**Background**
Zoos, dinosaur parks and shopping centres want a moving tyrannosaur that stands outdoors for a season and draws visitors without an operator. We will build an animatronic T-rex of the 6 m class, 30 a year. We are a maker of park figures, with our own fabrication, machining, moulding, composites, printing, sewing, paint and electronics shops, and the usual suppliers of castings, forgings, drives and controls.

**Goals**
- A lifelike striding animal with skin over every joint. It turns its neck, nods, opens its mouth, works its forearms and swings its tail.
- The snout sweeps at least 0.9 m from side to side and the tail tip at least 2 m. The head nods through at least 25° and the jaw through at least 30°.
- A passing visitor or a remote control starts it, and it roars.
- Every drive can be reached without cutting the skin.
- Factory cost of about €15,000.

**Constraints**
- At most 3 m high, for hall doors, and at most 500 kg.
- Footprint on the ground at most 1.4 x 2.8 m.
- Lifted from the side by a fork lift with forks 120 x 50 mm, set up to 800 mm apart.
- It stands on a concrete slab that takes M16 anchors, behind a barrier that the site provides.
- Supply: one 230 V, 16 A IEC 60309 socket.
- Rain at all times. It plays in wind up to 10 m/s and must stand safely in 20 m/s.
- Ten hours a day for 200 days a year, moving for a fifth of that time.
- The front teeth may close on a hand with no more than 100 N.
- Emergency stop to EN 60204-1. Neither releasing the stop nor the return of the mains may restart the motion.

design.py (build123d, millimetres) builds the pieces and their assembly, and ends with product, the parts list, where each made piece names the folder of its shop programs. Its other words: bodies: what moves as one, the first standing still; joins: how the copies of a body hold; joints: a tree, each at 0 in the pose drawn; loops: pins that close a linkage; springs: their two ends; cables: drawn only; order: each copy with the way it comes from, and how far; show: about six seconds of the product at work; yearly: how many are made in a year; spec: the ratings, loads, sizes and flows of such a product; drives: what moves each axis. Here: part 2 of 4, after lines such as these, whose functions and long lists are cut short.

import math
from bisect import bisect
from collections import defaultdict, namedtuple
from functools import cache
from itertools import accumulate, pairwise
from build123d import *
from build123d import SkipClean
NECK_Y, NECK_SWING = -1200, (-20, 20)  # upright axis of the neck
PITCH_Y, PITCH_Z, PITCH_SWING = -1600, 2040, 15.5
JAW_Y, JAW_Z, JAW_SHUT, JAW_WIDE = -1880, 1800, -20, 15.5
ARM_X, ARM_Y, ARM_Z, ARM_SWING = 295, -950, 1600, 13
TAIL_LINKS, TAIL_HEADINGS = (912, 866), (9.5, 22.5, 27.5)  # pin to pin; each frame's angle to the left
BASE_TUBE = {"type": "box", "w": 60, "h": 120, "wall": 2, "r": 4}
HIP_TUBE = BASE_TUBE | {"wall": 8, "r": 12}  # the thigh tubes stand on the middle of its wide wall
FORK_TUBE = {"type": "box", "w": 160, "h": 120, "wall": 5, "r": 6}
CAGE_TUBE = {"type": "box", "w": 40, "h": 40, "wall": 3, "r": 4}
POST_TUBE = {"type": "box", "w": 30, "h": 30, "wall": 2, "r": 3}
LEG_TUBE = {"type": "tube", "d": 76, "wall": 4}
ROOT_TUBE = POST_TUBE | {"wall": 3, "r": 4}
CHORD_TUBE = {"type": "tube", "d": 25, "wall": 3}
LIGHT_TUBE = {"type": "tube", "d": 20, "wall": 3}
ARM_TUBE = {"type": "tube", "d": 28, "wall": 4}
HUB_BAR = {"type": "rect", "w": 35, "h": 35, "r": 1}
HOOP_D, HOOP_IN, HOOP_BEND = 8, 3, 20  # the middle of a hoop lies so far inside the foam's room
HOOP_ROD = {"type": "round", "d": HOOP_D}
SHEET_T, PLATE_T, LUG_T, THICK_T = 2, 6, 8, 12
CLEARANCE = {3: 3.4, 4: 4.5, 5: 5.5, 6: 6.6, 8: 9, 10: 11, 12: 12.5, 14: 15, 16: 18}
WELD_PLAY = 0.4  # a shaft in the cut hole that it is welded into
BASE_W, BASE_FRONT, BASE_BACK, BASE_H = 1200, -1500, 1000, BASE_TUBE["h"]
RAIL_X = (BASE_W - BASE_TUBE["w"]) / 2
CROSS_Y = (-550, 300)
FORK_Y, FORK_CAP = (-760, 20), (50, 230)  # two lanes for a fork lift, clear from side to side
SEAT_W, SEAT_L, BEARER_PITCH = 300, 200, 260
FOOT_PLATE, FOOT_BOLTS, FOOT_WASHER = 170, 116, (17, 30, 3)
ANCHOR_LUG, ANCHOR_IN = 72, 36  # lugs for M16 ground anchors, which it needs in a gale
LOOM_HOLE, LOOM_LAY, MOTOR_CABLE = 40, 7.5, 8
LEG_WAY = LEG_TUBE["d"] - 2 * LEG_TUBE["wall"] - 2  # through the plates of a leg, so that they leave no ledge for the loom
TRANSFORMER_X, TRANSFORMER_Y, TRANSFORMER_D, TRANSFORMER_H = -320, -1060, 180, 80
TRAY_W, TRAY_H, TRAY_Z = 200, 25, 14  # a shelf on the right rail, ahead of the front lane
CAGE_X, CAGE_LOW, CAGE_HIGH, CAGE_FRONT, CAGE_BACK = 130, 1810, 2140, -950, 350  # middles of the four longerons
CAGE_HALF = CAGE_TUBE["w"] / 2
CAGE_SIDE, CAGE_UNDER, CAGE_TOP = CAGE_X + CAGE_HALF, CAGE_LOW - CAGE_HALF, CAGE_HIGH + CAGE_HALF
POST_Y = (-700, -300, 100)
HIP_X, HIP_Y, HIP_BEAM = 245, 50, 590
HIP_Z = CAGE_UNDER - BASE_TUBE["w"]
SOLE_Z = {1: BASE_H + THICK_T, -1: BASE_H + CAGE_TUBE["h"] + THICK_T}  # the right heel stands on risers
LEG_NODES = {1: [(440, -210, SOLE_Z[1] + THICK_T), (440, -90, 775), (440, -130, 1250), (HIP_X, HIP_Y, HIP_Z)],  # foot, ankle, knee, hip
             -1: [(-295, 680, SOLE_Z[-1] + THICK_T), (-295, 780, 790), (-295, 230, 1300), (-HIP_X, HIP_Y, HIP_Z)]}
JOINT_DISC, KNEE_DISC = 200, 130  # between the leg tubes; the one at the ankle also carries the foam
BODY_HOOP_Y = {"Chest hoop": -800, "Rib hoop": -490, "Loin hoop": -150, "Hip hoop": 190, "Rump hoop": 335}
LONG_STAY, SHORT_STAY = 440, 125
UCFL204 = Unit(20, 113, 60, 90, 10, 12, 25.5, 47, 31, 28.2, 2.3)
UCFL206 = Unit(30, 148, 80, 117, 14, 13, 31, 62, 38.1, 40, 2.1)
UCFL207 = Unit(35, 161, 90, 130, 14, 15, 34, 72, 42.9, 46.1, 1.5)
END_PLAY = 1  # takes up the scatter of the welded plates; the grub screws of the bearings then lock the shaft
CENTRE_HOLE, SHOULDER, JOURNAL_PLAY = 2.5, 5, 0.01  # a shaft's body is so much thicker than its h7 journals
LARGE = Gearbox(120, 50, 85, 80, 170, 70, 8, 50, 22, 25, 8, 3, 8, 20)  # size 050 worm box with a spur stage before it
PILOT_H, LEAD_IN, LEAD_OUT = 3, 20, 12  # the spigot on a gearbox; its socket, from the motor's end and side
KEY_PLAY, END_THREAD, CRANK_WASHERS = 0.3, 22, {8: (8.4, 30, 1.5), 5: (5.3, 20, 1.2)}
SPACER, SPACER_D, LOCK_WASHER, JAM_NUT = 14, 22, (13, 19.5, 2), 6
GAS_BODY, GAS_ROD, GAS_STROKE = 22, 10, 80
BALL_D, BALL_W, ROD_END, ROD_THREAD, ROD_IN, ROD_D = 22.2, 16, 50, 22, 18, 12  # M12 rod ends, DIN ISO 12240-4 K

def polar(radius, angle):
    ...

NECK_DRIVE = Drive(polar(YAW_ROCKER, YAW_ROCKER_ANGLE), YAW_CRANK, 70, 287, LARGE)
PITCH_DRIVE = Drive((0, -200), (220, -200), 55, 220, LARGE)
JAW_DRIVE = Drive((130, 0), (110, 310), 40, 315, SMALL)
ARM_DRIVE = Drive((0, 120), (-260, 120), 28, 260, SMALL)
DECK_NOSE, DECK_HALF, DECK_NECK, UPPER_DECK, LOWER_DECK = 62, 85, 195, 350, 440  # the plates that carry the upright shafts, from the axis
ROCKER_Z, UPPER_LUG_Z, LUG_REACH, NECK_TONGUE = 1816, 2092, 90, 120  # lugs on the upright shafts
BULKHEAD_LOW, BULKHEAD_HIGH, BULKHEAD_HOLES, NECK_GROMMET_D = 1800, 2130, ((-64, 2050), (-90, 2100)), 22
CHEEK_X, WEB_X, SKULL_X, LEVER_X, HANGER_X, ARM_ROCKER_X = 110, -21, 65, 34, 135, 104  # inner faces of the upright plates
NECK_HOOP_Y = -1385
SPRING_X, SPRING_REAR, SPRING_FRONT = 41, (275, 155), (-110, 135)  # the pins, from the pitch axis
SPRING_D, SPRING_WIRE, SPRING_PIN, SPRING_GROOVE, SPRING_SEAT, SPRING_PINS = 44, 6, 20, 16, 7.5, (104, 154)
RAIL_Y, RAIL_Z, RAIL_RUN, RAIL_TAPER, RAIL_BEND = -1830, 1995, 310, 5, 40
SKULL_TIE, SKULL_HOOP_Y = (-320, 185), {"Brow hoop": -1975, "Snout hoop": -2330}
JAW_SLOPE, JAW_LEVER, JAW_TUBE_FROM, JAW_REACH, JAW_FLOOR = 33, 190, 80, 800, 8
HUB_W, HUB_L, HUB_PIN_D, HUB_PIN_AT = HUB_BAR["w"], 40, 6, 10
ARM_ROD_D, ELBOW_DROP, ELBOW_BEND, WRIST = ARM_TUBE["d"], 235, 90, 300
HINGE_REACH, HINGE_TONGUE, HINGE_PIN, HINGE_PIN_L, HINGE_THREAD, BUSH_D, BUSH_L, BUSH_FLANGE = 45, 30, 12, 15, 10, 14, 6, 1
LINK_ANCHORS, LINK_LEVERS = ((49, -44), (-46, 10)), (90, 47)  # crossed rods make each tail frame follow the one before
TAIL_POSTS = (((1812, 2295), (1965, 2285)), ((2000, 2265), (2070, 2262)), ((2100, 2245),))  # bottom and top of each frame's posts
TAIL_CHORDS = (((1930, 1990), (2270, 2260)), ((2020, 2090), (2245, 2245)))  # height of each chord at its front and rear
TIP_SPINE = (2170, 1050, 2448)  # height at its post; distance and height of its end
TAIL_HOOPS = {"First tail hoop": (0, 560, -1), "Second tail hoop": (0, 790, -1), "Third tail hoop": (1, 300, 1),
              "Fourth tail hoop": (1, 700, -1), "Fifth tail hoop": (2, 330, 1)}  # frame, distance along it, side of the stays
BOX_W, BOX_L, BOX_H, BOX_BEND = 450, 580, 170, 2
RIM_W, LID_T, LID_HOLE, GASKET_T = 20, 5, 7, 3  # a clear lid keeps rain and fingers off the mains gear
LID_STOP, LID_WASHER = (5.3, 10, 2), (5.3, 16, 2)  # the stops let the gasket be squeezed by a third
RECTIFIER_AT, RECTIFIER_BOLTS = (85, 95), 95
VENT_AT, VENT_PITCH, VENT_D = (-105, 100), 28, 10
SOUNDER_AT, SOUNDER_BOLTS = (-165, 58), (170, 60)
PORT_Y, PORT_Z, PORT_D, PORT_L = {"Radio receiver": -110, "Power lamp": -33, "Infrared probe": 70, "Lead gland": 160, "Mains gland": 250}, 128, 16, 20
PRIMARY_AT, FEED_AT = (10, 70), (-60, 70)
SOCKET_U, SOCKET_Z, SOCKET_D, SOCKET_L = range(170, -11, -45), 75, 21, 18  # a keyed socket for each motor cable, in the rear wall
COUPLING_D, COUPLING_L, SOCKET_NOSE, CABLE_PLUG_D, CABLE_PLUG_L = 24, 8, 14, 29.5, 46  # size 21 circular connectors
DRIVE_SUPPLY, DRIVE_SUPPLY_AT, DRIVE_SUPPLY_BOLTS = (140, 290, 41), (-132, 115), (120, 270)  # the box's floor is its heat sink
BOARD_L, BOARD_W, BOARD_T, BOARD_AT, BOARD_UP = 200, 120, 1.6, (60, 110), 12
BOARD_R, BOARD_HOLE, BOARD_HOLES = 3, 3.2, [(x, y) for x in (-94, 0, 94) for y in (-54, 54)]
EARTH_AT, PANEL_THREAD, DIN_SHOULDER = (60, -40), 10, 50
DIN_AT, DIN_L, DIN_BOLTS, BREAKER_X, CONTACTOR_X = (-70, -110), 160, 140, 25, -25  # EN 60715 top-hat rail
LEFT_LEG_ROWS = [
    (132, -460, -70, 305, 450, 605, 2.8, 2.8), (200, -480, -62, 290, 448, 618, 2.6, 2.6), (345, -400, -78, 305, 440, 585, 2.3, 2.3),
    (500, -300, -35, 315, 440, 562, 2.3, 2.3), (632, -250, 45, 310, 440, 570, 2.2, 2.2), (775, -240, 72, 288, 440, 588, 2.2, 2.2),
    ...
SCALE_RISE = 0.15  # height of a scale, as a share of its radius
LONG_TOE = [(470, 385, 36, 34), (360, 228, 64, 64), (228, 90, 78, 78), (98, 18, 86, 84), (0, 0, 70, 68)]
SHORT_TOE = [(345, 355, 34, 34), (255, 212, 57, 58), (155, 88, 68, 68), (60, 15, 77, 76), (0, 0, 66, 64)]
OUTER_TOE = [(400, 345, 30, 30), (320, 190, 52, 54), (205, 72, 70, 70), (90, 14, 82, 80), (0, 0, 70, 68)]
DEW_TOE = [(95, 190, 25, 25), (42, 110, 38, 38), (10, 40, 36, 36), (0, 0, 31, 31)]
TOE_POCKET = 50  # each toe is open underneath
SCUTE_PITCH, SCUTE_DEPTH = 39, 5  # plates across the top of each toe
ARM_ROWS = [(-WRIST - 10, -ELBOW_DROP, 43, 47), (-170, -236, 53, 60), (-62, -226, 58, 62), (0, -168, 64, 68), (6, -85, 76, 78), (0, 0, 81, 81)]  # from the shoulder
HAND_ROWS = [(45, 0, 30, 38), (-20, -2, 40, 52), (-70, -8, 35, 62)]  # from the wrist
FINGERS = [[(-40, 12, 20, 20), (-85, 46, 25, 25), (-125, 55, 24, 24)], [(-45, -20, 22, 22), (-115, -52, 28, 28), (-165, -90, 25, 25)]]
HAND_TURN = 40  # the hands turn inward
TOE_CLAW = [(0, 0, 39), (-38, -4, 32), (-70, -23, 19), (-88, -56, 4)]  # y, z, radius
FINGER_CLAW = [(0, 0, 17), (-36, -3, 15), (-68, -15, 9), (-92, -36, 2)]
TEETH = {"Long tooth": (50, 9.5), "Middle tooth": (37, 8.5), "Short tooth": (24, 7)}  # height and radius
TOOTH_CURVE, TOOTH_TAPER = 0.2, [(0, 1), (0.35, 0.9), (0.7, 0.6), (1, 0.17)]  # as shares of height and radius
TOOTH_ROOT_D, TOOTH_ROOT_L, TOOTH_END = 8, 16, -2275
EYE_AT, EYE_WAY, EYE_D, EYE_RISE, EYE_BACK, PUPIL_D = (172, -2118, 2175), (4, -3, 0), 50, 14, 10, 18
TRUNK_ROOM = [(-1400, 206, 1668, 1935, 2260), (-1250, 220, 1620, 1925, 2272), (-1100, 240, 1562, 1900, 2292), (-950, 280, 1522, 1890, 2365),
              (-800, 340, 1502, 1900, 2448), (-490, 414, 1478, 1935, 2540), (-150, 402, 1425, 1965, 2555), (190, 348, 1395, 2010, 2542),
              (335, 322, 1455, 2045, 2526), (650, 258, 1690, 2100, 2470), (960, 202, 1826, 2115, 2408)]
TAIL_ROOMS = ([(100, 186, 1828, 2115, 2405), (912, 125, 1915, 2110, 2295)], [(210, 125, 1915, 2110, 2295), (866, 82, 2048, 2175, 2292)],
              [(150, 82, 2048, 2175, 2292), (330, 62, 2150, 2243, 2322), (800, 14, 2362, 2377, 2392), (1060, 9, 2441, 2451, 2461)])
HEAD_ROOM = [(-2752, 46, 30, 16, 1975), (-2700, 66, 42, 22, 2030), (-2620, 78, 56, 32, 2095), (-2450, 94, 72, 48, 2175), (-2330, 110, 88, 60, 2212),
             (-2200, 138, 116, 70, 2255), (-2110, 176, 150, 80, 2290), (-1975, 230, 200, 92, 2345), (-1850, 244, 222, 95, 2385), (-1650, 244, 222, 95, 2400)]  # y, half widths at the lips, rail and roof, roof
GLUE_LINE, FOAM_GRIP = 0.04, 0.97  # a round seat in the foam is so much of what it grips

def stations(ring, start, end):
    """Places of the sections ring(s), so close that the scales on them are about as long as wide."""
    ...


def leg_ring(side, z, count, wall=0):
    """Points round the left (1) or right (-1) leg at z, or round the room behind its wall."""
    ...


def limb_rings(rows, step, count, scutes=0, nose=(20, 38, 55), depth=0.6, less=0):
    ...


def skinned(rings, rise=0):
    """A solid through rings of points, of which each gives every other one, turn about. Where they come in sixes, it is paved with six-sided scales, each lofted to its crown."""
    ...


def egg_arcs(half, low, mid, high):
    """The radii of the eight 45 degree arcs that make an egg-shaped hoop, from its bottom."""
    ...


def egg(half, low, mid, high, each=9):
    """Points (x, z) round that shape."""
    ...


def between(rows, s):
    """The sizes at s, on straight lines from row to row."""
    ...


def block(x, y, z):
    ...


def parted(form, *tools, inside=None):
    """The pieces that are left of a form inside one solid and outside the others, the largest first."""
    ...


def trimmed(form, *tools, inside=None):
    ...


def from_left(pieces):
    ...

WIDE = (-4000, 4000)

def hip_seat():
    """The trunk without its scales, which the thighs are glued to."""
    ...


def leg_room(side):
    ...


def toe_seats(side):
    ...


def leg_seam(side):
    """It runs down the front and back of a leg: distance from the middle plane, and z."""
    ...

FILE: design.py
@cache
def leg(side):
    """Its two halves, from the left."""
    rings = [leg_ring(side, z, 114) for z in stations(lambda z: leg_ring(side, z, 114), SOLE_Z[side], LEFT_LEG_ROWS[-1][0])]
    seam = Face(Wire.make_polygon([(side * x + s * GLUE_LINE / 2, -1000, z) for s in (1, -1) for x, z in leg_seam(side)[::s]]))
    return from_left(parted(skinned(rings, SCALE_RISE), leg_room(side), hip_seat(), Solid.extrude(seam, (0, 2200, 0)), *toe_seats(side))[:2])


def make_left_outer_leg():
    return leg(1)[0]


def make_left_inner_leg():
    return leg(1)[1]


def make_right_outer_leg():
    return leg(-1)[1]


def make_right_inner_leg():
    return leg(-1)[0]


def toe_pocket(rows):
    line = [(rows[1][0], -150), *((y, z + 10) for y, z, *_ in rows[1:]), (rows[-1][0], -150)]
    return Solid.extrude(Face(Wire.make_polygon([(-TOE_POCKET / 2, y, z) for y, z in line])), (TOE_POCKET, 0, 0))


def scuted_toe(rows):
    return trimmed(skinned(limb_rings(rows, SCUTE_PITCH / 3, 48, SCUTE_DEPTH)), toe_pocket(rows))


def make_long_toe():
    return scuted_toe(LONG_TOE)


def make_short_toe():
    return scuted_toe(SHORT_TOE)


def make_outer_toe():
    return scuted_toe(OUTER_TOE)


def make_dew_toe():
    return skinned(limb_rings(DEW_TOE, 13, 36), SCALE_RISE)


def arm_channel(d):
    return ARM_ROD_AT * bent(through({"d": d}, [(0, 5 - HUB_W / 2), (0, -ELBOW_DROP), (-WRIST - 24, -ELBOW_DROP)], ELBOW_BEND))


@cache
def left_arm():
    """Its outer and inner half about the shoulder, with the room for the hub, the shaft and the arm rod."""
    with BuildPart() as room:
        Box(GLUE_LINE, 900, 900)
        Box(HUB_L, HUB_W, HUB_W)
        Cylinder(FOAM_GRIP * UCFL204.bore / 2, 100, rotation=(0, 90, 0), align=HANGING)
    skin = skinned(limb_rings(ARM_ROWS, 14, 48, nose=range(12, 85, 12), depth=1), SCALE_RISE)
    return from_left(parted(skin, room.part, arm_channel(FOAM_GRIP * ARM_ROD_D), block(WIDE, (-900, -WRIST), WIDE))[:2])


def make_left_outer_arm():
    return left_arm()[0]


def make_left_inner_arm():
    return left_arm()[1]


def make_right_outer_arm():
    return left_arm()[0].mirror(Plane.YZ)


def make_right_inner_arm():
    return left_arm()[1].mirror(Plane.YZ)


@cache
def make_left_hand():
    """Palm and two fingers, cut on the slant of the wrist, with a hole for the arm rod."""
    palm = skinned(limb_rings(HAND_ROWS, 12, 48), SCALE_RISE).fuse(*(skinned(limb_rings(rows, 12, 30)) for rows in FINGERS))
    rod = Solid.make_cylinder(FOAM_GRIP * ARM_ROD_D / 2, 50, Plane.XZ.offset(-25))
    return trimmed(palm, *(Rot(0, 0, HAND_TURN) * tool for tool in (block((-200, 200), (0, 200), (-200, 200)), rod)))


def make_right_hand():
    return make_left_hand().mirror(Plane.YZ)


def claw(rows):
    with BuildPart() as part:
        for k, (y, z, radius) in enumerate(rows):
            a, b = rows[max(k - 1, 0)], rows[min(k + 1, len(rows) - 1)]
            with BuildSketch(Plane((0, y, z), x_dir=(1, 0, 0), z_dir=(0, b[0] - a[0], (b[1] - a[1]) * (k > 0)))):
                Circle(radius)
        loft()
    return part.part


def make_toe_claw():
    return claw(TOE_CLAW)


def make_finger_claw():
    return claw(FINGER_CLAW)


def tooth(high, radius):
    """A blunt crown that curves toward the throat, on a round root."""
    with BuildPart() as part:
        for up, share in TOOTH_TAPER:
            with BuildSketch(Plane.XY.offset(up * high)), Locations((0, TOOTH_CURVE * high * up ** 2)):
                Circle(share * radius)
        loft()
        Cylinder(TOOTH_ROOT_D / 2, TOOTH_ROOT_L, align=HANGING)
    return part.part


def make_long_tooth():
    return tooth(*TEETH["Long tooth"])


def make_middle_tooth():
    return tooth(*TEETH["Middle tooth"])


def make_short_tooth():
    return tooth(*TEETH["Short tooth"])


def dome(d, rise, back):
    with BuildPart() as part:
        with BuildSketch(Plane.XZ):
            with BuildLine():
                Polyline((0, rise), (0, -back), (d / 2, -back), (d / 2, 0))
                TangentArc((0, rise), (d / 2, 0), tangent=(1, 0))
            make_face()
        revolve(axis=Axis.Z)
    return part.part


def make_eye():
    with BuildPart() as eye:
        add(dome(EYE_D, EYE_RISE, EYE_BACK))
        with Locations((0, 0, EYE_RISE)):
            Cylinder(PUPIL_D / 2 + 0.1, 10, mode=Mode.SUBTRACT)
    return eye.part


def make_pupil():
    return dome(PUPIL_D, 1.5, 4)


# ---------------------------------------------------------------- sawn, bent and cut steel
LEFT, BACK, UP = Vector(1, 0, 0), Vector(0, 1, 0), Vector(0, 0, 1)
RIGHT, FRONT, DOWN = -LEFT, -BACK, -UP
ON_BASE = (Align.CENTER, Align.CENTER, Align.MIN)
HANGING = (Align.CENTER, Align.CENTER, Align.MAX)
SIDE_VIEW, FRONT_VIEW = Location(Plane.YZ), Location(Plane.XZ)  # stand a flat piece upright
Cut = namedtuple("Cut", "section length start end at")  # each end as (mitre, bevel)
Bend = namedtuple("Bend", "section start heading moves")  # each move as (feed, angle, radius)


def strut(section, a, b, face_a=None, face_b=None, across=None):
    """A length of stock from a to b, whose ends lie on faces with the given normals."""
    way = Vector(b) - Vector(a)
    plane = Plane(a, x_dir=across or (way.cross(UP) if way.cross(UP).length else LEFT), z_dir=way)
    ends = [tuple(-math.degrees(math.atan(n.dot(side) / n.dot(plane.z_dir))) for side in (plane.x_dir, plane.y_dir))
            for n in (Vector(face_a or way), Vector(face_b or face_a or way))]
    return Cut(section, way.length, *ends, Location(plane))


def upright(section, low, high, y=0):
    return strut(section, (0, y, low), (0, y, high))


def profile(section):
    with BuildSketch() as sketch:
        for less, mode in [(0, Mode.ADD)] + [(section.get("wall"), Mode.SUBTRACT)] * ("wall" in section):
            if "d" in section:
                Circle(section["d"] / 2 - less, mode=mode)
            else:
                RectangleRounded(section["w"] - 2 * less, section["h"] - 2 * less, section["r"] - less, mode=mode)
    return sketch.sketch


def sawn(cut):
    with BuildPart() as part:
        extrude(profile(cut.section), amount=cut.length + 100, both=True)
        for z, angles, keep in ((0, cut.start, Keep.TOP), (cut.length, cut.end, Keep.BOTTOM)):
            split(bisect_by=Plane((0, 0, z), z_dir=(*(-math.tan(math.radians(a)) for a in angles), 1)), keep=keep)
    return part.part


def through(section, corners, radius=HOOP_BEND):
    """The feeds and bends of a rod that runs from corner to corner."""
    headings = [math.degrees(math.atan2(b[1] - a[1], b[0] - a[0])) for a, b in pairwise(corners)]
    turns = [0, *((b - a + 180) % 360 - 180 for a, b in pairwise(headings)), 0]
    used = [radius * math.tan(math.radians(abs(turn) / 2)) for turn in turns]
    return Bend(section, corners[0], headings[0], [(math.dist(a, b) - used[k] - used[k + 1], turns[k + 1], radius) for k, (a, b) in enumerate(pairwise(corners))])


def bent(rod):
    at, heading = Vector(rod.start), rod.heading
    with BuildPart() as part:
        with BuildLine() as path:
            for feed, angle, radius in rod.moves:
                at = Line(at, at + polar(feed, heading)) @ 1 if feed else at
                at = JernArc(at, polar(1, heading), radius, angle) @ 1 if angle else at
                heading += angle
        sweep(Plane(Vector(rod.start), x_dir=UP, z_dir=(*polar(1, rod.heading), 0)) * profile(rod.section), path=path.wire())
    return part.part


def mirrored(corners):
    return corners + [(-x, y, r) for x, y, r in corners[::-1]]


def oblong(w, h, r):
    return mirrored([(w / 2, -h / 2, r), (w / 2, h / 2, r)])


def square_of(w, centre=(0, 0), h=None):
    return [(centre[0] + i * w / 2, centre[1] + j * (h or w) / 2) for i in (-1, 1) for j in (-1, 1)]


def plate(thick, corners, holes=(), slots=()):
    """A flat piece on z = 0. Corners: x, y, radius. Holes: x, y, d. Slots that run out to the edge: x, y, width, direction."""
    with BuildPart() as part:
        with BuildSketch() as outline:
            Polygon(*(c[:2] for c in corners), align=None)
            for x, y, r in corners:
                fillet(outline.vertices().sort_by_distance((x, y, 0))[0], r)
            for x, y, d in holes:
                with Locations((x, y)):
                    Circle(d / 2, mode=Mode.SUBTRACT)
            for x, y, wide, angle in slots:
                with Locations(Vector(x, y) + polar(50, angle)):
                    SlotCenterToCenter(100, wide, rotation=angle, mode=Mode.SUBTRACT)
        extrude(amount=thick, dir=UP)
    return part.part


def lever(thick, hub, bore, arms=(), tongue=None):
    """A hub with arms (x, y, half width at the root, radius, hole) and a tongue (direction, reach, width at its end) that is welded on."""
    with BuildPart() as part:
        with BuildSketch():
            Circle(hub)
            for x, y, root, tip, _ in arms:
                reach = math.hypot(x, y)
                Polygon((0, -root), (reach, -tip), (reach, tip), (0, root), align=None, rotation=math.degrees(math.atan2(y, x)))
                with Locations((x, y)):
                    Circle(tip + 0.5)
            if tongue:
                angle, reach, wide = tongue
                Polygon((0, 2 - hub), (reach, -wide / 2), (reach, wide / 2), (0, hub - 2), align=None, rotation=angle)
            for x, y, d in [(0, 0, bore), *((x, y, d) for x, y, _, _, d in arms if d)]:
                with Locations((x, y)):
                    Circle(d / 2, mode=Mode.SUBTRACT)
        extrude(amount=thick)
    return part.part


def wall(size, k, u=0, z=0):
    """On the outside of a tray's front (0), left, rear or right (3) wall, looking at it."""
    return Rot(0, 0, 90 * k) * Pos(u, -size[1 - k % 2] / 2, z) * Rot(90, 0, 0)


Tray = namedtuple("Tray", "size floor walls")  # width, length and height; holes (x, y, d); holes (u, z, d) of each wall that it has


def folded(tray):
    out = BOX_BEND + SHEET_T
    with BuildPart() as part:
        Box(*(tray.size[i] - 2 * out * (1 - i in tray.walls) for i in (0, 1)), SHEET_T, align=ON_BASE)
        flat = part.part.bounding_box().size
        for k in tray.walls:
            with BuildSketch(Plane(Rot(0, 0, 90 * k) * Pos(0, out - tray.size[1 - k % 2] / 2, out) * SIDE_VIEW)):
                Circle(out)
                Circle(BOX_BEND, mode=Mode.SUBTRACT)
                Rectangle(out, out, align=Align.MAX, mode=Mode.INTERSECT)
                with Locations((-out, 0)):
                    Rectangle(SHEET_T, tray.size[2] - out, align=Align.MIN)
            extrude(amount=(flat.Y if k % 2 else flat.X) / 2, both=True)
        for at, d in [(Pos(x, y), d) for x, y, d in tray.floor] + [(wall(tray.size, k, u, z), d) for k, holes in tray.walls.items() for u, z, d in holes]:
            with Locations(at):
                Cylinder(d / 2, 3 * SHEET_T, mode=Mode.SUBTRACT)
    return part.part


def turned(outline):
    """A piece from its half section: radius, z."""
    with BuildPart() as part:
        with BuildSketch(Plane.XZ):
            Polygon(*outline, align=None)
        revolve(axis=Axis.Z)
    return part.part


def ring(bore, outside, long, edge=0):
    with BuildPart() as part:
        Cylinder(outside / 2, long, align=ON_BASE)
        if edge:
            chamfer(part.edges().filter_by(GeomType.CIRCLE), edge)
        Hole(bore / 2)
    return part.part


# ---------------------------------------------------------------- base
BASE_MID, BASE_IN = BASE_H / 2, BASE_W / 2 - BASE_TUBE["w"]
END_Y = (BASE_FRONT + BASE_TUBE["w"] / 2, BASE_BACK - BASE_TUBE["w"] / 2)
BAYS = [(a + BASE_TUBE["w"] / 2, b - BASE_TUBE["w"] / 2) for a, b in pairwise((END_Y[0], *CROSS_Y, END_Y[1]))]
LEFT_FOOT, RIGHT_FOOT = LEG_NODES[1][0][:2], LEG_NODES[-1][0][:2]
LOOM_Y = LEFT_FOOT[1]
RAIL_ENDS = [(RAIL_X, y, BASE_MID) for y in (END_Y[0], *(y + s * FORK_TUBE["w"] / 2 for y in FORK_Y for s in (-1, 1)), END_Y[1])]
CUTS = {
    "Front side rail": strut(BASE_TUBE, *RAIL_ENDS[:2], (1, 1, 0), BACK),
    "Middle side rail": strut(BASE_TUBE, *RAIL_ENDS[2:4]),
    "Rear side rail": strut(BASE_TUBE, *RAIL_ENDS[4:], BACK, (1, -1, 0)),
    "Fork pocket": strut(FORK_TUBE, (BASE_IN, 0, BASE_MID), (BASE_W / 2, 0, BASE_MID)),
    "End rail": strut(BASE_TUBE, (-RAIL_X, END_Y[0], BASE_MID), (RAIL_X, END_Y[0], BASE_MID), (1, -1, 0), (1, 1, 0)),
    "Cross member": strut(BASE_TUBE, (-BASE_IN, 0, BASE_MID), (BASE_IN, 0, BASE_MID)),
    "Left bearer": strut(BASE_TUBE, *((0, y, BASE_MID) for y in (BAYS[1][0], FORK_Y[1] - FORK_TUBE["w"] / 2))),
    "Bearer stub": strut(BASE_TUBE, *((0, y, BASE_MID) for y in (FORK_Y[1] + FORK_TUBE["w"] / 2, BAYS[1][1]))),
    "Right bearer": strut(BASE_TUBE, *((0, y, BASE_MID) for y in BAYS[2])),
    "Riser": strut(CAGE_TUBE, *((0, RIGHT_FOOT[1] + s * (SEAT_L / 2 - 10), BASE_H + CAGE_HALF) for s in (-1, 1)))}
TRAY_L = BASE_IN + TRANSFORMER_X + TRAY_W / 2
TRANSFORMER_TRAY = Tray((TRAY_L, TRAY_W, TRAY_H), [((TRAY_L - TRAY_W) / 2, 0, CLEARANCE[8])], {0: [], 2: []})


def make_left_bearer():
    with BuildPart() as bearer:
        add(sawn(CUTS["Left bearer"]))
        with Locations(Pos(0, 0, LOOM_Y - BAYS[1][0]) * SIDE_VIEW):
            Hole(LOOM_HOLE / 2)
    return bearer.part


def make_bearer_stub():
    return sawn(CUTS["Bearer stub"])


def make_front_side_rail():
    return sawn(CUTS["Front side rail"])


def make_middle_side_rail():
    return sawn(CUTS["Middle side rail"])


def make_rear_side_rail():
    return sawn(CUTS["Rear side rail"])


def make_fork_pocket():
    return sawn(CUTS["Fork pocket"])


def make_end_rail():
    return sawn(CUTS["End rail"])


def make_cross_member():
    return sawn(CUTS["Cross member"])


def make_right_bearer():
    return sawn(CUTS["Right bearer"])


def make_riser():
    return sawn(CUTS["Riser"])


def make_pocket_cap():
    return plate(PLATE_T, oblong(*FORK_CAP, 5))


def make_anchor_lug():
    return plate(THICK_T, [(0, 0, 8), (ANCHOR_LUG, 0, 4), (ANCHOR_LUG, ANCHOR_LUG, 30), (0, ANCHOR_LUG, 4)], [(ANCHOR_IN, ANCHOR_IN, CLEARANCE[16])])


def make_seat_plate():
    return plate(THICK_T, oblong(SEAT_W, SEAT_L, 20), [(0, 0, LEG_WAY), *((*p, CLEARANCE[16]) for p in square_of(FOOT_BOLTS))])


def make_transformer_tray():
    return folded(TRANSFORMER_TRAY)


# ---------------------------------------------------------------- legs and trunk cage
SIDES = {1: "Left", -1: "Right"}
LEG_BONES = ("foot tube", "shin tube", "thigh tube")
for side, nodes in LEG_NODES.items():
    for k, (a, b) in enumerate(pairwise(nodes)):
        CUTS[f"{SIDES[side]} {LEG_BONES[k]}"] = strut(LEG_TUBE, Vector(a) + UP * THICK_T * (k > 0), b, UP)
POST_FOOT, POST_HEAD = CAGE_LOW + CAGE_HALF, CAGE_HIGH - CAGE_HALF
BRACE_RUN = (POST_Y[1] - POST_Y[0]) / 2 - 60
CUTS |= {
    "Hip beam": strut(HIP_TUBE, *((s * HIP_BEAM / 2, HIP_Y, HIP_Z + BASE_TUBE["w"] / 2) for s in (-1, 1)), across=UP),
    "Longeron": strut(CAGE_TUBE, (0, CAGE_FRONT, 0), (0, CAGE_BACK, 0)),
    "Cage post": upright(CAGE_TUBE, POST_FOOT, POST_HEAD),
    "Cage rung": strut(CAGE_TUBE, (CAGE_HALF - CAGE_X, 0, 0), (CAGE_X - CAGE_HALF, 0, 0)),
    "Cage brace": strut(POST_TUBE, (0, -BRACE_RUN, POST_HEAD), (0, BRACE_RUN, POST_FOOT), UP),
    "Long stay": upright(HOOP_ROD, 0, LONG_STAY),
    "Short stay": upright(HOOP_ROD, 0, SHORT_STAY)}


def inside_room(rows, y):
    half, low, mid, high = between(rows, y)
    return round(half) - HOOP_IN, round(low) + HOOP_IN, round(mid), round(high) - HOOP_IN


def hoop_at(size, x):
    """The heights at which a hoop passes x, below and above."""
    points = egg(*size, 40)
    return [between(sorted(points[k:k + 81]), abs(x))[0] for k in (0, 80)]


HOOPS = {name: inside_room(TRUNK_ROOM, y) for name, y in (BODY_HOOP_Y | {"Neck hoop": NECK_HOOP_Y}).items()}
HOOPS |= {name: inside_room(TAIL_ROOMS[k], y) for name, (k, y, _) in TAIL_HOOPS.items()}
BENDS = {name: Bend(HOOP_ROD, (0, size[1] - size[2]), 0, [(0, 45 - math.degrees(1 / r) * (k == 7), r) for k, r in enumerate(egg_arcs(*size))])
         for name, size in HOOPS.items()}  # the ends stand 1 apart, for the weld


def stringer(crossings):
    """A rod that touches each hoop from inside, and runs 15 past the first and the last."""
    hoops, line = [Vector(y, v) for y, v in zip(BODY_HOOP_Y.values(), crossings)], []
    ways = [(b - a).normalized() for a, b in pairwise(hoops)]
    for hoop, before, after in zip(hoops, ways[:1] + ways, ways + ways[-1:]):
        mean = (before + after).normalized()
        line.append(hoop + mean.cross(UP) * (HOOP_D + HOOP_BEND - HOOP_BEND / mean.dot(before)))
    return through(HOOP_ROD, [(p.X, p.Y) for p in (line[0] - 15 * ways[0], *line[1:-1], line[-1] + 15 * ways[-1])])


BENDS["Back stringer"] = stringer([HOOPS[name][3] for name in BODY_HOOP_Y])
SIDE_TIES = {front.replace("hoop", "tie"): (front, rear) for front, rear in pairwise(BODY_HOOP_Y)}  # butted between the hoops, on their widest line
for name, (front, rear) in SIDE_TIES.items():
    step = math.dist(HOOPS[front][::2], HOOPS[rear][::2])
    CUTS[name] = strut(HOOP_ROD, (0, BODY_HOOP_Y[front] + HOOP_D / 2, 0), (0, BODY_HOOP_Y[rear] - HOOP_D / 2, step), BACK)


def make_hip_beam():
    with BuildPart() as beam:
        add(sawn(CUTS["Hip beam"]))
        with Locations(*(Pos(0, 0, HIP_BEAM / 2 + s * HIP_X) * SIDE_VIEW for s in (-1, 1))):
            Hole(LOOM_HOLE / 2)
    return beam.part


def make_foot_plate():
    return plate(THICK_T, oblong(FOOT_PLATE, FOOT_PLATE, 27), [(0, 0, LEG_WAY), *((*p, CLEARANCE[16]) for p in square_of(FOOT_BOLTS))])


def make_joint_disc():
    return ring(LEG_WAY, JOINT_DISC, THICK_T)


def make_knee_disc():
    return ring(LEG_WAY, KNEE_DISC, THICK_T)


def make_left_foot_tube():
    return sawn(CUTS["Left foot tube"])


def make_left_shin_tube():
    return sawn(CUTS["Left shin tube"])


def make_left_thigh_tube():
    return sawn(CUTS["Left thigh tube"])


def make_right_foot_tube():
    return sawn(CUTS["Right foot tube"])


def make_right_shin_tube():
    return sawn(CUTS["Right shin tube"])


def make_right_thigh_tube():
    return sawn(CUTS["Right thigh tube"])


def make_longeron():
    return sawn(CUTS["Longeron"])


def make_cage_post():
    return sawn(CUTS["Cage post"])


def make_cage_rung():
    return sawn(CUTS["Cage rung"])


def make_cage_brace():
    return sawn(CUTS["Cage brace"])


def make_long_stay():
    return sawn(CUTS["Long stay"])


def make_short_stay():
    return sawn(CUTS["Short stay"])


def make_chest_tie():
    return sawn(CUTS["Chest tie"])


def make_rib_tie():
    return sawn(CUTS["Rib tie"])


def make_loin_tie():
    return sawn(CUTS["Loin tie"])


def make_hip_tie():
    return sawn(CUTS["Hip tie"])


def make_chest_hoop():
    return bent(BENDS["Chest hoop"])


def make_rib_hoop():
    return bent(BENDS["Rib hoop"])


def make_loin_hoop():
    return bent(BENDS["Loin hoop"])


def make_hip_hoop():
    return bent(BENDS["Hip hoop"])


def make_rump_hoop():
    return bent(BENDS["Rump hoop"])


def make_back_stringer():
    return bent(BENDS["Back stringer"])


# ---------------------------------------------------------------- shafts and their plates
Shaft = namedtuple("Shaft", "d body journal_d journal")
PIN_HOLE = CLEARANCE[ROD_D]


def shaft_for(unit, span, journal=None):
    """Its shoulders lie between the inner rings of two units that stand on faces span apart."""
    return Shaft(unit.bore + SHOULDER, span + 2 * unit.gap - END_PLAY, unit.bore - JOURNAL_PLAY, journal or round(unit.ring) + 2)


DECK_LOW, DECK_HIGH = CAGE_UNDER - LUG_T, CAGE_TOP + LUG_T
YAW_SHAFT = shaft_for(UCFL207, DECK_HIGH - DECK_LOW)
PITCH_SHAFT = shaft_for(UCFL206, 2 * (CHEEK_X + PLATE_T))
JAW_SHAFT = shaft_for(UCFL204, 2 * (SKULL_X + PLATE_T))
ARM_SHAFT = shaft_for(UCFL204, 2 * (HANGER_X + PLATE_T), ARM_X + HUB_L / 2 - HANGER_X - PLATE_T - UCFL204.gap + END_PLAY / 2)


def shaft(size):
    end, r = size.body / 2 + size.journal, size.journal_d / 2
    half = [(size.d / 2, size.body / 2 - 0.5), (size.d / 2 - 0.5, size.body / 2), (r, size.body / 2), (r, end - 1), (r - 1, end), (CENTRE_HOLE, end), (0, end - CENTRE_HOLE)]
    return turned([(r, -z) for r, z in half[::-1]] + half)


def make_yaw_shaft():
    return shaft(YAW_SHAFT)


def make_pitch_shaft():
    return shaft(PITCH_SHAFT)


def make_jaw_shaft():
    return shaft(JAW_SHAFT)


def make_arm_shaft():
    with BuildPart() as part:
        add(shaft(ARM_SHAFT))
        with Locations(*(Pos(0, 0, s * ARM_X + HUB_PIN_AT) * SIDE_VIEW for s in (-1, 1))):
            Hole(HUB_PIN_D / 2)
    return part.part


def unit_holes(unit, centre=(0, 0), angle=0):
    return [(*(c + v for c, v in zip(centre, polar(s * unit.bolts / 2, angle))), CLEARANCE[unit.bolt]) for s in (-1, 1)]


def shaft_slot(unit, angle, centre=(0, 0)):
    """A welded frame goes in through this slot, before its bearings."""
    return [(*centre, unit.bore + SHOULDER + 4, angle)]


def motor_holes(drive):
    return [(*drive.centre, drive.box.pilot + 0.5), *((*p, CLEARANCE[drive.box.bolt]) for p in square_of(drive.box.bolts, drive.centre))]


def deck(reach, holes):
    corners = mirrored([(DECK_HALF, -DECK_NOSE, 20), (DECK_HALF, DECK_NECK, 40), (CAGE_SIDE - 1, CAGE_FRONT - NECK_Y + 5, 20), (CAGE_SIDE - 1, reach, 10)])
    return plate(LUG_T, corners, unit_holes(UCFL207) + holes, shaft_slot(UCFL207, -90))


def make_upper_deck():
    return deck(UPPER_DECK, [(*LINK_ANCHORS[0], PIN_HOLE), (0, 130, 90), (0, 265, 110)])


def make_lower_deck():
    return deck(LOWER_DECK, [*motor_holes(NECK_DRIVE), (0, 130, 90)])


def spindle_lug(wide, rocker):
    return lever(LUG_T, 34, YAW_SHAFT.d + WELD_PLAY, [(*NECK_DRIVE.pin, 30, 21, PIN_HOLE)] * rocker, (-90, LUG_REACH, wide))


def make_neck_rocker():
    return spindle_lug(NECK_TONGUE, True)


def make_neck_lug():
    return spindle_lug(NECK_TONGUE, False)


def make_yaw_rocker():
    return spindle_lug(CAGE_TUBE["w"], True)


def make_yaw_lug():
    return spindle_lug(CAGE_TUBE["w"], False)


def crank(drive):
    box = drive.box
    with BuildPart() as part:
        add(lever(box.hub, box.shaft / 2 + 14, box.shaft, [(drive.throw, 0, 17, 15, ROD_D)]))
        Box(box.shaft / 2 + box.key_up + KEY_PLAY, box.key, box.hub, align=(Align.MAX, Align.CENTER, Align.MIN), mode=Mode.SUBTRACT)  # DIN 6885 keyway
    return part.part


def make_neck_crank():
    return crank(NECK_DRIVE)


def make_middle_crank():
    """For head and tail, which have the same throw."""
    return crank(PITCH_DRIVE)


def make_jaw_crank():
    return crank(JAW_DRIVE)


def make_arm_crank():
    return crank(ARM_DRIVE)


def make_rod_spacer():
    return ring(PIN_HOLE, SPACER_D, SPACER, 0.5)


# ---------------------------------------------------------------- neck yoke; plates from the pitch axis
YOKE_BACK = NECK_Y - LUG_REACH - PLATE_T - PITCH_Y
NECK_STAY_X = CHEEK_X + PLATE_T + HOOP_D / 2
CUTS["Neck stay"] = upright(HOOP_ROD, *map(round, hoop_at(HOOPS["Neck hoop"], NECK_STAY_X)))


def make_bulkhead():
    half = CHEEK_X + PLATE_T + 8
    return plate(PLATE_T, mirrored([(half, BULKHEAD_LOW - PITCH_Z, 10), (half, BULKHEAD_HIGH - PITCH_Z, 10)]),
                 [(48, -70, 80), *((x, z - PITCH_Z, NECK_GROMMET_D) for x, z in BULKHEAD_HOLES)])


def make_yoke_cheek():
    corners = [(-45, -82, 20), (60, -82, 40), (YOKE_BACK, -135, 3), (YOKE_BACK, 82, 3), (-45, 82, 20)]
    return plate(PLATE_T, corners, [*unit_holes(UCFL206, angle=90), (130, -5, 90)], shaft_slot(UCFL206, 180))


def make_motor_web():
    (u, v), (pin_u, pin_v) = PITCH_DRIVE.centre, SPRING_REAR
    corners = [(u - 55, v - 55, 10), (u + 55, v - 55, 10), (YOKE_BACK, v - 35, 3), (YOKE_BACK, pin_v + 25, 15), (pin_u - 21, pin_v + 25, 15), (pin_u - 21, pin_v - 45, 40), (u + 10, v + 170, 40), (u - 55, v + 55, 20)]
    return plate(PLATE_T, corners, [*motor_holes(PITCH_DRIVE), (*SPRING_REAR, SPRING_PIN + WELD_PLAY)], [(u, v, LARGE.shaft + SHOULDER + 4, 180)])


def spring_pin(long):
    """Each hook lies in a groove."""
    r, root, w = SPRING_PIN / 2, SPRING_GROOVE / 2, SPRING_SEAT / 2
    half = [(r, SPRING_X - w), (root, SPRING_X - w), (root, SPRING_X + w), (r, SPRING_X + w), (r, long / 2 - 1), (r - 1, long / 2), (0, long / 2)]
    return turned([(r, -z) for r, z in half[::-1]] + half)


def make_rear_spring_pin():
    return spring_pin(SPRING_PINS[0])


def make_front_spring_pin():
    return spring_pin(SPRING_PINS[1])


def make_neck_stay():
    return sawn(CUTS["Neck stay"])


def make_neck_hoop():
    return bent(BENDS["Neck hoop"])


# ---------------------------------------------------------------- skull and jaw frames
JAW_AXIS = (JAW_Y - PITCH_Y, JAW_Z - PITCH_Z)
RAIL_TOP = RAIL_Z + (LIGHT_TUBE["d"] + HOOP_D) / 2  # middle of a rod that lies on the rail
RAIL_HALF = SKULL_X + PLATE_T + LIGHT_TUBE["d"] / 2
RAIL_SLANT = (RAIL_HALF - RAIL_BEND) / math.sin(math.radians(RAIL_TAPER))
RAIL_NOSE = RAIL_Y - RAIL_RUN - polar(RAIL_SLANT, RAIL_TAPER)[0] - RAIL_BEND
TIE_Y, TIE_Z = PITCH_Y + SKULL_TIE[0], PITCH_Z + SKULL_TIE[1]
JAW_HALF = LEVER_X + PLATE_T + LIGHT_TUBE["d"] / 2
JAW_LEG = JAW_REACH - JAW_TUBE_FROM - JAW_HALF


def skull_hoop(y):
    _, rail, roof, top = between(HEAD_ROOM, y)
    half = [(0.5, RAIL_TOP), (rail - HOOP_IN, RAIL_TOP), (roof - HOOP_IN, top - HOOP_IN)]
    return through(HOOP_ROD, half + [(-x, z) for x, z in half[::-1]])


def crest_rod():
    """It lies on the tie, the snout hoop and the nose of the rail."""
    y = SKULL_HOOP_Y["Snout hoop"]
    seats = [(TIE_Y, TIE_Z + RAIL_TOP - RAIL_Z), (y, between(HEAD_ROOM, y)[3] - HOOP_IN + HOOP_D), (RAIL_NOSE, RAIL_TOP)]
    return through(HOOP_ROD, [(y + s, z) for y, z in seats for s in (20, -20)])


CUTS["Skull tie"] = strut(LIGHT_TUBE, (-SKULL_X, TIE_Y, TIE_Z), (SKULL_X, TIE_Y, TIE_Z))
BENDS |= {name: skull_hoop(y) for name, y in SKULL_HOOP_Y.items()}
BENDS |= {
    "Crest rod": crest_rod(),
    "Skull rail": Bend(LIGHT_TUBE, (-RAIL_HALF, 0), -90, [(RAIL_RUN, RAIL_TAPER, RAIL_BEND), (RAIL_SLANT, 180 - 2 * RAIL_TAPER, RAIL_BEND), (RAIL_SLANT, RAIL_TAPER, RAIL_BEND), (RAIL_RUN, 0, 0)]),
    "Jaw bow": Bend(LIGHT_TUBE, (-JAW_HALF, -JAW_TUBE_FROM), -90, [(JAW_LEG, 180, JAW_HALF), (JAW_LEG, 0, 0)])}


def make_skull_plate():
    (u, v), rocker, (pin_u, pin_v) = JAW_AXIS, PITCH_DRIVE.pin[1] - 22, SPRING_FRONT
    horn = [(pin_u + 25, pin_v + 25, 18), (pin_u - 25, pin_v + 25, 18), (pin_u - 60, 120, 20)]
    corners = [(20, rocker, 18), (45, 20, 60), *horn, (-245, 120, 20), (-298, SKULL_TIE[1] + 22, 18), (u - 65, SKULL_TIE[1] + 22, 18),
               (u - 65, v - 30, 15), (u + 65, v - 30, 15), (u + 65, -120, 30), (-42, -65, 30), (-20, rocker, 18)]
    motor = [(x + u, y + v, d) for x, y, d in motor_holes(JAW_DRIVE)]
    windows = [(u, -135, 80), (u, 45, 80), (-165, -35, 80), (-75, 60, 60)]
    pins = [(0, 0, PITCH_SHAFT.d + WELD_PLAY), (*PITCH_DRIVE.pin, PIN_HOLE), (*SPRING_FRONT, SPRING_PIN + WELD_PLAY)]
    return plate(PLATE_T, corners, motor + windows + pins + unit_holes(UCFL204, JAW_AXIS), shaft_slot(UCFL204, -90, JAW_AXIS))


def make_jaw_lever():
    return lever(PLATE_T, 26, JAW_SHAFT.d + WELD_PLAY, [(*JAW_DRIVE.pin, 20, 16, PIN_HOLE), (*polar(-JAW_LEVER, JAW_SLOPE), 22, 12, 0)])


def make_skull_tie():
    return sawn(CUTS["Skull tie"])


def make_skull_rail():
    return bent(BENDS["Skull rail"])


def make_brow_hoop():
    return bent(BENDS["Brow hoop"])


def make_snout_hoop():
    return bent(BENDS["Snout hoop"])


def make_crest_rod():
    return bent(BENDS["Crest rod"])


def make_jaw_bow():
    return bent(BENDS["Jaw bow"])


# ---------------------------------------------------------------- arm frames
ARM_ROD_AT = SIDE_VIEW
CUTS["Arm hub"] = upright(HUB_BAR, 0, HUB_L)  # square, so that the rod is welded all round onto a flat
BENDS["Arm rod"] = through(ARM_TUBE, [(0, -HUB_W / 2), (0, -ELBOW_DROP), (-WRIST - 24, -ELBOW_DROP)], ELBOW_BEND)

def make_arm_hanger():
    top, back = DECK_LOW - ARM_Z, ARM_DRIVE.centre[0] - 45
    corners = [(64, -30, 28), (64, 22, 22), (24, 70, 40), (24, top, 3), (back, top, 10), (back, 75, 10), (-170, 75, 40), (-64, 10, 20), (-64, -30, 25)]
    return plate(PLATE_T, corners, [*unit_holes(UCFL204), *motor_holes(ARM_DRIVE), (-14, 120, 52), (-120, 120, 64)], shaft_slot(UCFL204, -90))


def make_arm_rocker():
    return lever(PLATE_T, 24, ARM_SHAFT.d + WELD_PLAY, [(*ARM_DRIVE.pin, 19, 16, PIN_HOLE)])


def make_arm_hub():
    with BuildPart() as hub:
        add(sawn(CUTS["Arm hub"]))
        Hole(UCFL204.bore / 2)
        with Locations(Pos(0, 0, HUB_L / 2 + HUB_PIN_AT) * SIDE_VIEW):
            Hole(HUB_PIN_D / 2)
    return hub.part


def make_arm_rod():
    return bent(BENDS["Arm rod"])


# ---------------------------------------------------------------- tail frames, each from its own axis
TAIL_NAMES, TAIL_TUBES = ("Root", "Middle", "Tip"), (ROOT_TUBE, CHORD_TUBE, CHORD_TUBE)
for k, name in enumerate(TAIL_NAMES):
    stock = CAGE_TUBE if k < 2 else ROOT_TUBE
    front = (HINGE_REACH if k else LUG_REACH) + stock["w"]
    CUTS[f"{name} front post"] = upright(stock, *TAIL_POSTS[k][0], front - stock["w"] / 2)
    if k < 2:
        rear = TAIL_LINKS[k] - HINGE_REACH - POST_TUBE["w"]
        CUTS[f"{name} rear post"] = upright(ROOT_TUBE, *TAIL_POSTS[k][1], rear + POST_TUBE["w"] / 2)
        for level, (a, b) in zip(("lower", "upper"), TAIL_CHORDS[k]):
            CUTS[f"{name} {level} chord"] = strut(TAIL_TUBES[k], (0, front, a), (0, rear, b), BACK)
    else:
        CUTS["Tip spine"] = strut(TAIL_TUBES[k], (0, front, TIP_SPINE[0]), (0, *TIP_SPINE[1:]), BACK)


def make_fork_lug():
    return lever(THICK_T, 18, HINGE_THREAD, tongue=(-90, HINGE_REACH, HINGE_TONGUE))


def make_anchor_fork_lug():
    return lever(THICK_T, 18, HINGE_THREAD, [(*LINK_ANCHORS[1], 17, 16, PIN_HOLE)], (-90, HINGE_REACH, HINGE_TONGUE))


def bush_lug(reach, hub=18, tongue=HINGE_TONGUE):
    return lever(THICK_T, hub, BUSH_D, [(reach, 0, hub - 1, 16, PIN_HOLE)] if reach else [], (90, HINGE_REACH, tongue))


def make_bush_lug():
    return bush_lug(0)


def make_middle_lever_lug():
    return bush_lug(LINK_LEVERS[0], 26, CAGE_TUBE["w"])


def make_tip_lever_lug():
    return bush_lug(LINK_LEVERS[1])


def make_root_front_post():
    return sawn(CUTS["Root front post"])


def make_root_rear_post():
    return sawn(CUTS["Root rear post"])


def make_root_lower_chord():
    return sawn(CUTS["Root lower chord"])


def make_root_upper_chord():
    return sawn(CUTS["Root upper chord"])


def make_middle_front_post():
    return sawn(CUTS["Middle front post"])


def make_middle_rear_post():
    return sawn(CUTS["Middle rear post"])


def make_middle_lower_chord():
    return sawn(CUTS["Middle lower chord"])


def make_middle_upper_chord():
    return sawn(CUTS["Middle upper chord"])


def make_tip_front_post():
    return sawn(CUTS["Tip front post"])


def make_tip_spine():
    return sawn(CUTS["Tip spine"])


def make_middle_link_tube():
    return sawn(CUTS["Middle link tube"])


def make_tip_link_tube():
    return sawn(CUTS["Tip link tube"])


def make_first_tail_hoop():
    return bent(BENDS["First tail hoop"])


def make_second_tail_hoop():
    return bent(BENDS["Second tail hoop"])


def make_third_tail_hoop():
    return bent(BENDS["Third tail hoop"])


def make_fourth_tail_hoop():
    return bent(BENDS["Fourth tail hoop"])


def make_fifth_tail_hoop():
    return bent(BENDS["Fifth tail hoop"])


# ---------------------------------------------------------------- control box and board
BOX_SIZE = (BOX_W, BOX_L, BOX_H - PLATE_T)
LID_SCREWS = [(i * (BOX_W - RIM_W) / 2, j * (BOX_L - RIM_W) / 2) for i in (-1, 0, 1) for j in (-1, 0, 1) if i or j]
STANDOFFS = [(BOARD_AT[0] + x, BOARD_AT[1] + y) for x, y in BOARD_HOLES]
DIN_HOLES = [(DIN_AT[0] + s * DIN_BOLTS / 2, DIN_AT[1]) for s in (-1, 1)]
VENTS = [(VENT_AT[0] + k * VENT_PITCH, VENT_AT[1]) for k in (-1, 0, 1)]
RECTIFIER_HOLES, SOUNDER_HOLES = square_of(RECTIFIER_BOLTS, RECTIFIER_AT), square_of(SOUNDER_BOLTS[0], SOUNDER_AT, SOUNDER_BOLTS[1])
FLOOR_SCREWS = [*DIN_HOLES, EARTH_AT, *square_of(DRIVE_SUPPLY_BOLTS[0], DRIVE_SUPPLY_AT, DRIVE_SUPPLY_BOLTS[1])]
CONTROL_BOX = Tray(BOX_SIZE, [(*p, CLEARANCE[3]) for p in STANDOFFS] + [(*p, CLEARANCE[4]) for p in FLOOR_SCREWS], {
    0: [(*p, CLEARANCE[4]) for p in RECTIFIER_HOLES] + [(*p, VENT_D) for p in VENTS],
    1: [(*p, CLEARANCE[4]) for p in SOUNDER_HOLES] + [(*SOUNDER_AT, 20)] + [(u, PORT_Z, PORT_D + 0.3) for u in PORT_Y.values()],
    2: [(u, SOCKET_Z, SOCKET_D + 0.3) for u in SOCKET_U],
    3: [(*p, PORT_D + 0.3) for p in (PRIMARY_AT, FEED_AT)]})


def make_control_box():
    # Its four corner seams are welded shut; the beads are not drawn
    return folded(CONTROL_BOX)


def box_frame(thick, hole):
    with BuildPart() as part:
        with BuildSketch():
            RectangleRounded(BOX_W, BOX_L, 4)
            RectangleRounded(BOX_W - 2 * RIM_W, BOX_L - 2 * RIM_W, 5, mode=Mode.SUBTRACT)
            with Locations(*LID_SCREWS):
                Circle(hole / 2, mode=Mode.SUBTRACT)
        extrude(amount=thick)
    return part.part


def make_box_rim():
    return box_frame(PLATE_T, 5)


def make_lid_gasket():
    return box_frame(GASKET_T, LID_STOP[1] + 1)


def make_box_lid():
    return plate(LID_T, oblong(BOX_W, BOX_L, 4), [(*p, LID_HOLE) for p in LID_SCREWS])


def make_control_board():
    return plate(BOARD_T, oblong(BOARD_L, BOARD_W, BOARD_R), [(*p, BOARD_HOLE) for p in BOARD_HOLES])


# ---------------------------------------------------------------- bought parts
FLATS = {3: 5.5, 4: 7, 5: 8, 6: 10, 8: 13, 10: 16, 12: 18, 14: 21, 16: 24}
BOLT_HEADS = {5: 3.5, 6: 4, 8: 5.3, 10: 6.4, 12: 7.5, 14: 8.8, 16: 10}  # ISO 4017
PAN_HEADS = {3: (5.6, 2.4), 4: (8, 3.1)}  # ISO 7045
LOCK_NUTS = {8: (6.8, 9.2), 10: (8.4, 11.4), 12: (10.8, 14.4), 14: (12.8, 17), 16: (14.8, 19.6)}  # ISO 7040


def make_bolt(d, long):
    with BuildPart() as bolt:
        with BuildSketch():
            RegularPolygon(FLATS[d] / 2, 6, major_radius=False)
        extrude(amount=BOLT_HEADS[d])
        Cylinder(d / 2, long, align=HANGING)
    return bolt.part


def make_pan_screw(d, long):
    head, high = PAN_HEADS[d]
    with BuildPart() as screw:
        Cylinder(head / 2, high, align=ON_BASE)
        fillet(screw.edges().sort_by(Axis.Z)[-1], high / 2)
        with Locations((0, 0, high)):
            for turn in (0, 90):
                Box(d, d / 4, high, rotation=(0, 0, turn), mode=Mode.SUBTRACT)
        Cylinder(d / 2, long, align=HANGING)
    return screw.part


def make_nut(d, high, total=0, flats=0):
    flats = flats or FLATS[d]
    with BuildPart() as nut:
        with BuildSketch():
            RegularPolygon(flats / 2, 6, major_radius=False)
        extrude(amount=high)
        if total:
            Cylinder(flats / 2 - 0.5, total, align=ON_BASE)
        Hole(d / 2)
    return nut.part


def race(unit, play):
    """The half section of a unit's inner ring with its balls."""
    r, ball, mid = unit.ring_d / 2 + play, 0.42 * unit.seat + play, unit.high / 2 + 2
    return [(r, unit.gap), (r, mid - 4 - play), (ball, mid - 4 - play), (ball, mid + 4 + play), (r, mid + 4 + play), (r, unit.gap + unit.ring)]


def make_bearing_housing(unit):
    ear = (unit.long - unit.bolts) / 2
    lean = math.degrees(math.acos((unit.wide / 2 - ear) / (unit.bolts / 2)))
    (a, b), (c, d) = polar(unit.wide / 2, lean), polar(ear, lean)
    with BuildPart() as housing:
        with BuildSketch():
            with BuildLine():
                for s in (1, -1):
                    tip = [(s * (unit.bolts / 2 + c), t * d) for t in (1, -1)]
                    ThreePointArc((-a, s * b), (0, s * unit.wide / 2), (a, s * b))
                    ThreePointArc(tip[0], (s * unit.long / 2, 0), tip[1])
                    Line((s * a, b), tip[0])
                    Line((s * a, -b), tip[1])
            make_face()
        extrude(amount=unit.flange)
        Cone(0.48 * unit.wide, 0.45 * unit.wide, unit.high, align=ON_BASE)
        with Locations(Pos(0, 0, unit.high - 6) * Rot(90, 0, 0)):  # grease nipple
            Cylinder(3, unit.wide / 2 + 6, align=ON_BASE)
        with Locations((-unit.bolts / 2, 0), (unit.bolts / 2, 0)):
            Hole(unit.bolt / 2 + 1)
        Hole(unit.ring_d / 2 + 0.05)
        add(turned([(0, unit.gap), *race(unit, 0.05), (0, unit.gap + unit.ring)]), mode=Mode.SUBTRACT)
    return housing.part


def make_bearing_ring(unit):
    r = unit.bore / 2
    return turned([(r, unit.gap + 1), (r + 1, unit.gap), *race(unit, 0), (r, unit.gap + unit.ring)])


def lead_of(box):
    """At the mouth of a gearmotor's socket, with z along its lead."""
    return Pos(box.motor_d / 2 - box.worm + LEAD_OUT, box.side / 2 + box.motor_l - LEAD_IN, -box.thick / 2) * Rot(0, 90, 0)


def make_gearmotor(box):
    """Worm box, spur stage and 24 V motor. Its face lies on z = 0, and the motor points along y."""
    r, start, end = box.motor_d / 2, box.side / 2, box.side / 2 + box.motor_l
    barrel = [(0, -start), (0.6 * r, -start), (0.6 * r, start - 8), (r, start - 2), (r, start + 30), (r - 2, start + 30), (r - 2, end - 35), (r, end - 35), (r, end - 5), (r - 5, end), (0, end)]
    with BuildPart() as case:
        with BuildSketch():
            RectangleRounded(box.side, box.side - 4, box.side / 5)
        extrude(amount=-box.thick)
        with BuildSketch(Plane.XY.offset(-box.thick)):  # ribbed cover
            Circle(0.4 * box.side)
            Circle(0.2 * box.side, mode=Mode.SUBTRACT)
            for turn in (0, 60, 120):
                Rectangle(box.side, 4, rotation=turn, mode=Mode.SUBTRACT)
        extrude(amount=5, mode=Mode.SUBTRACT)
        with Locations(Pos(-box.worm, 0, -box.thick / 2) * Rot(-90, 0, 0)):
            add(turned(barrel))
        with Locations(lead_of(box)):
            Cylinder(COUPLING_D / 2, LEAD_OUT + 5, align=HANGING)
        Cylinder(box.pilot / 2, PILOT_H, align=ON_BASE)
        Cylinder((box.shaft + SHOULDER) / 2 + 0.05, box.thick + 0.1, mode=Mode.SUBTRACT)
        with Locations(*square_of(box.bolts)):
            Cylinder(box.bolt / 2, 4 * box.bolt, mode=Mode.SUBTRACT)
    return case.part


def make_gearmotor_output(box):
    top = box.collar + box.hub - 0.5
    with BuildPart() as output:
        with Locations((0, 0, box.collar)):
            Cylinder((box.shaft + SHOULDER) / 2, box.collar + box.thick / 2, align=HANGING)
            Cylinder(box.shaft / 2 - 0.01, top - box.collar, align=ON_BASE)
            Box(box.shaft / 2 + box.key_up, box.key - 0.02, top - box.collar - 1, align=(Align.MAX, Align.CENTER, Align.MIN))  # its key
        with Locations((0, 0, top)):
            Cylinder(box.screw / 2, 2 * END_THREAD, mode=Mode.SUBTRACT)
    return output.part


def make_rod_end():
    """Its bore lies along z and its shank along x."""
    with BuildPart() as end:
        Cylinder(15, 12)
        with BuildSketch(Plane.YZ.offset(ROD_END)):
            Circle(8.75)
        extrude(amount=13 - ROD_END)
        with BuildSketch(Plane.YZ.offset(ROD_END)):
            RegularPolygon(9.5, 6, major_radius=False)
        extrude(amount=-6.5)
        with BuildSketch(Plane.YZ.offset(ROD_END)):
            Circle(ROD_D / 2)
        extrude(amount=-ROD_THREAD, mode=Mode.SUBTRACT)
        Sphere(BALL_D / 2 + 0.03, mode=Mode.SUBTRACT)
    return end.part


def make_rod_end_ball():
    with BuildPart() as ball:
        Sphere(BALL_D / 2)
        Cylinder(BALL_D, BALL_W, mode=Mode.INTERSECT)
        Hole(ROD_D / 2)
    return ball.part


def make_stud(long):
    return turned([(0, -long), (ROD_D / 2, -long), (ROD_D / 2, 0), (0, 0)])


def make_jaw_gas_spring():
    """The jaw's rod. It stays at full length until something is bitten, and then gives way, with about 60 N at the chin."""
    long, stud = STUDS["Jaw gas spring"], ROD_IN + JAM_NUT
    steps = [(ROD_D, 0, stud), (GAS_ROD, stud, stud + GAS_STROKE + 2), (GAS_BODY, stud + GAS_STROKE + 2, long - stud), (ROD_D, long - stud, long)]
    return turned([(0, 0), *((d / 2, -z) for d, *ends in steps for z in ends), (0, -long)][::-1])
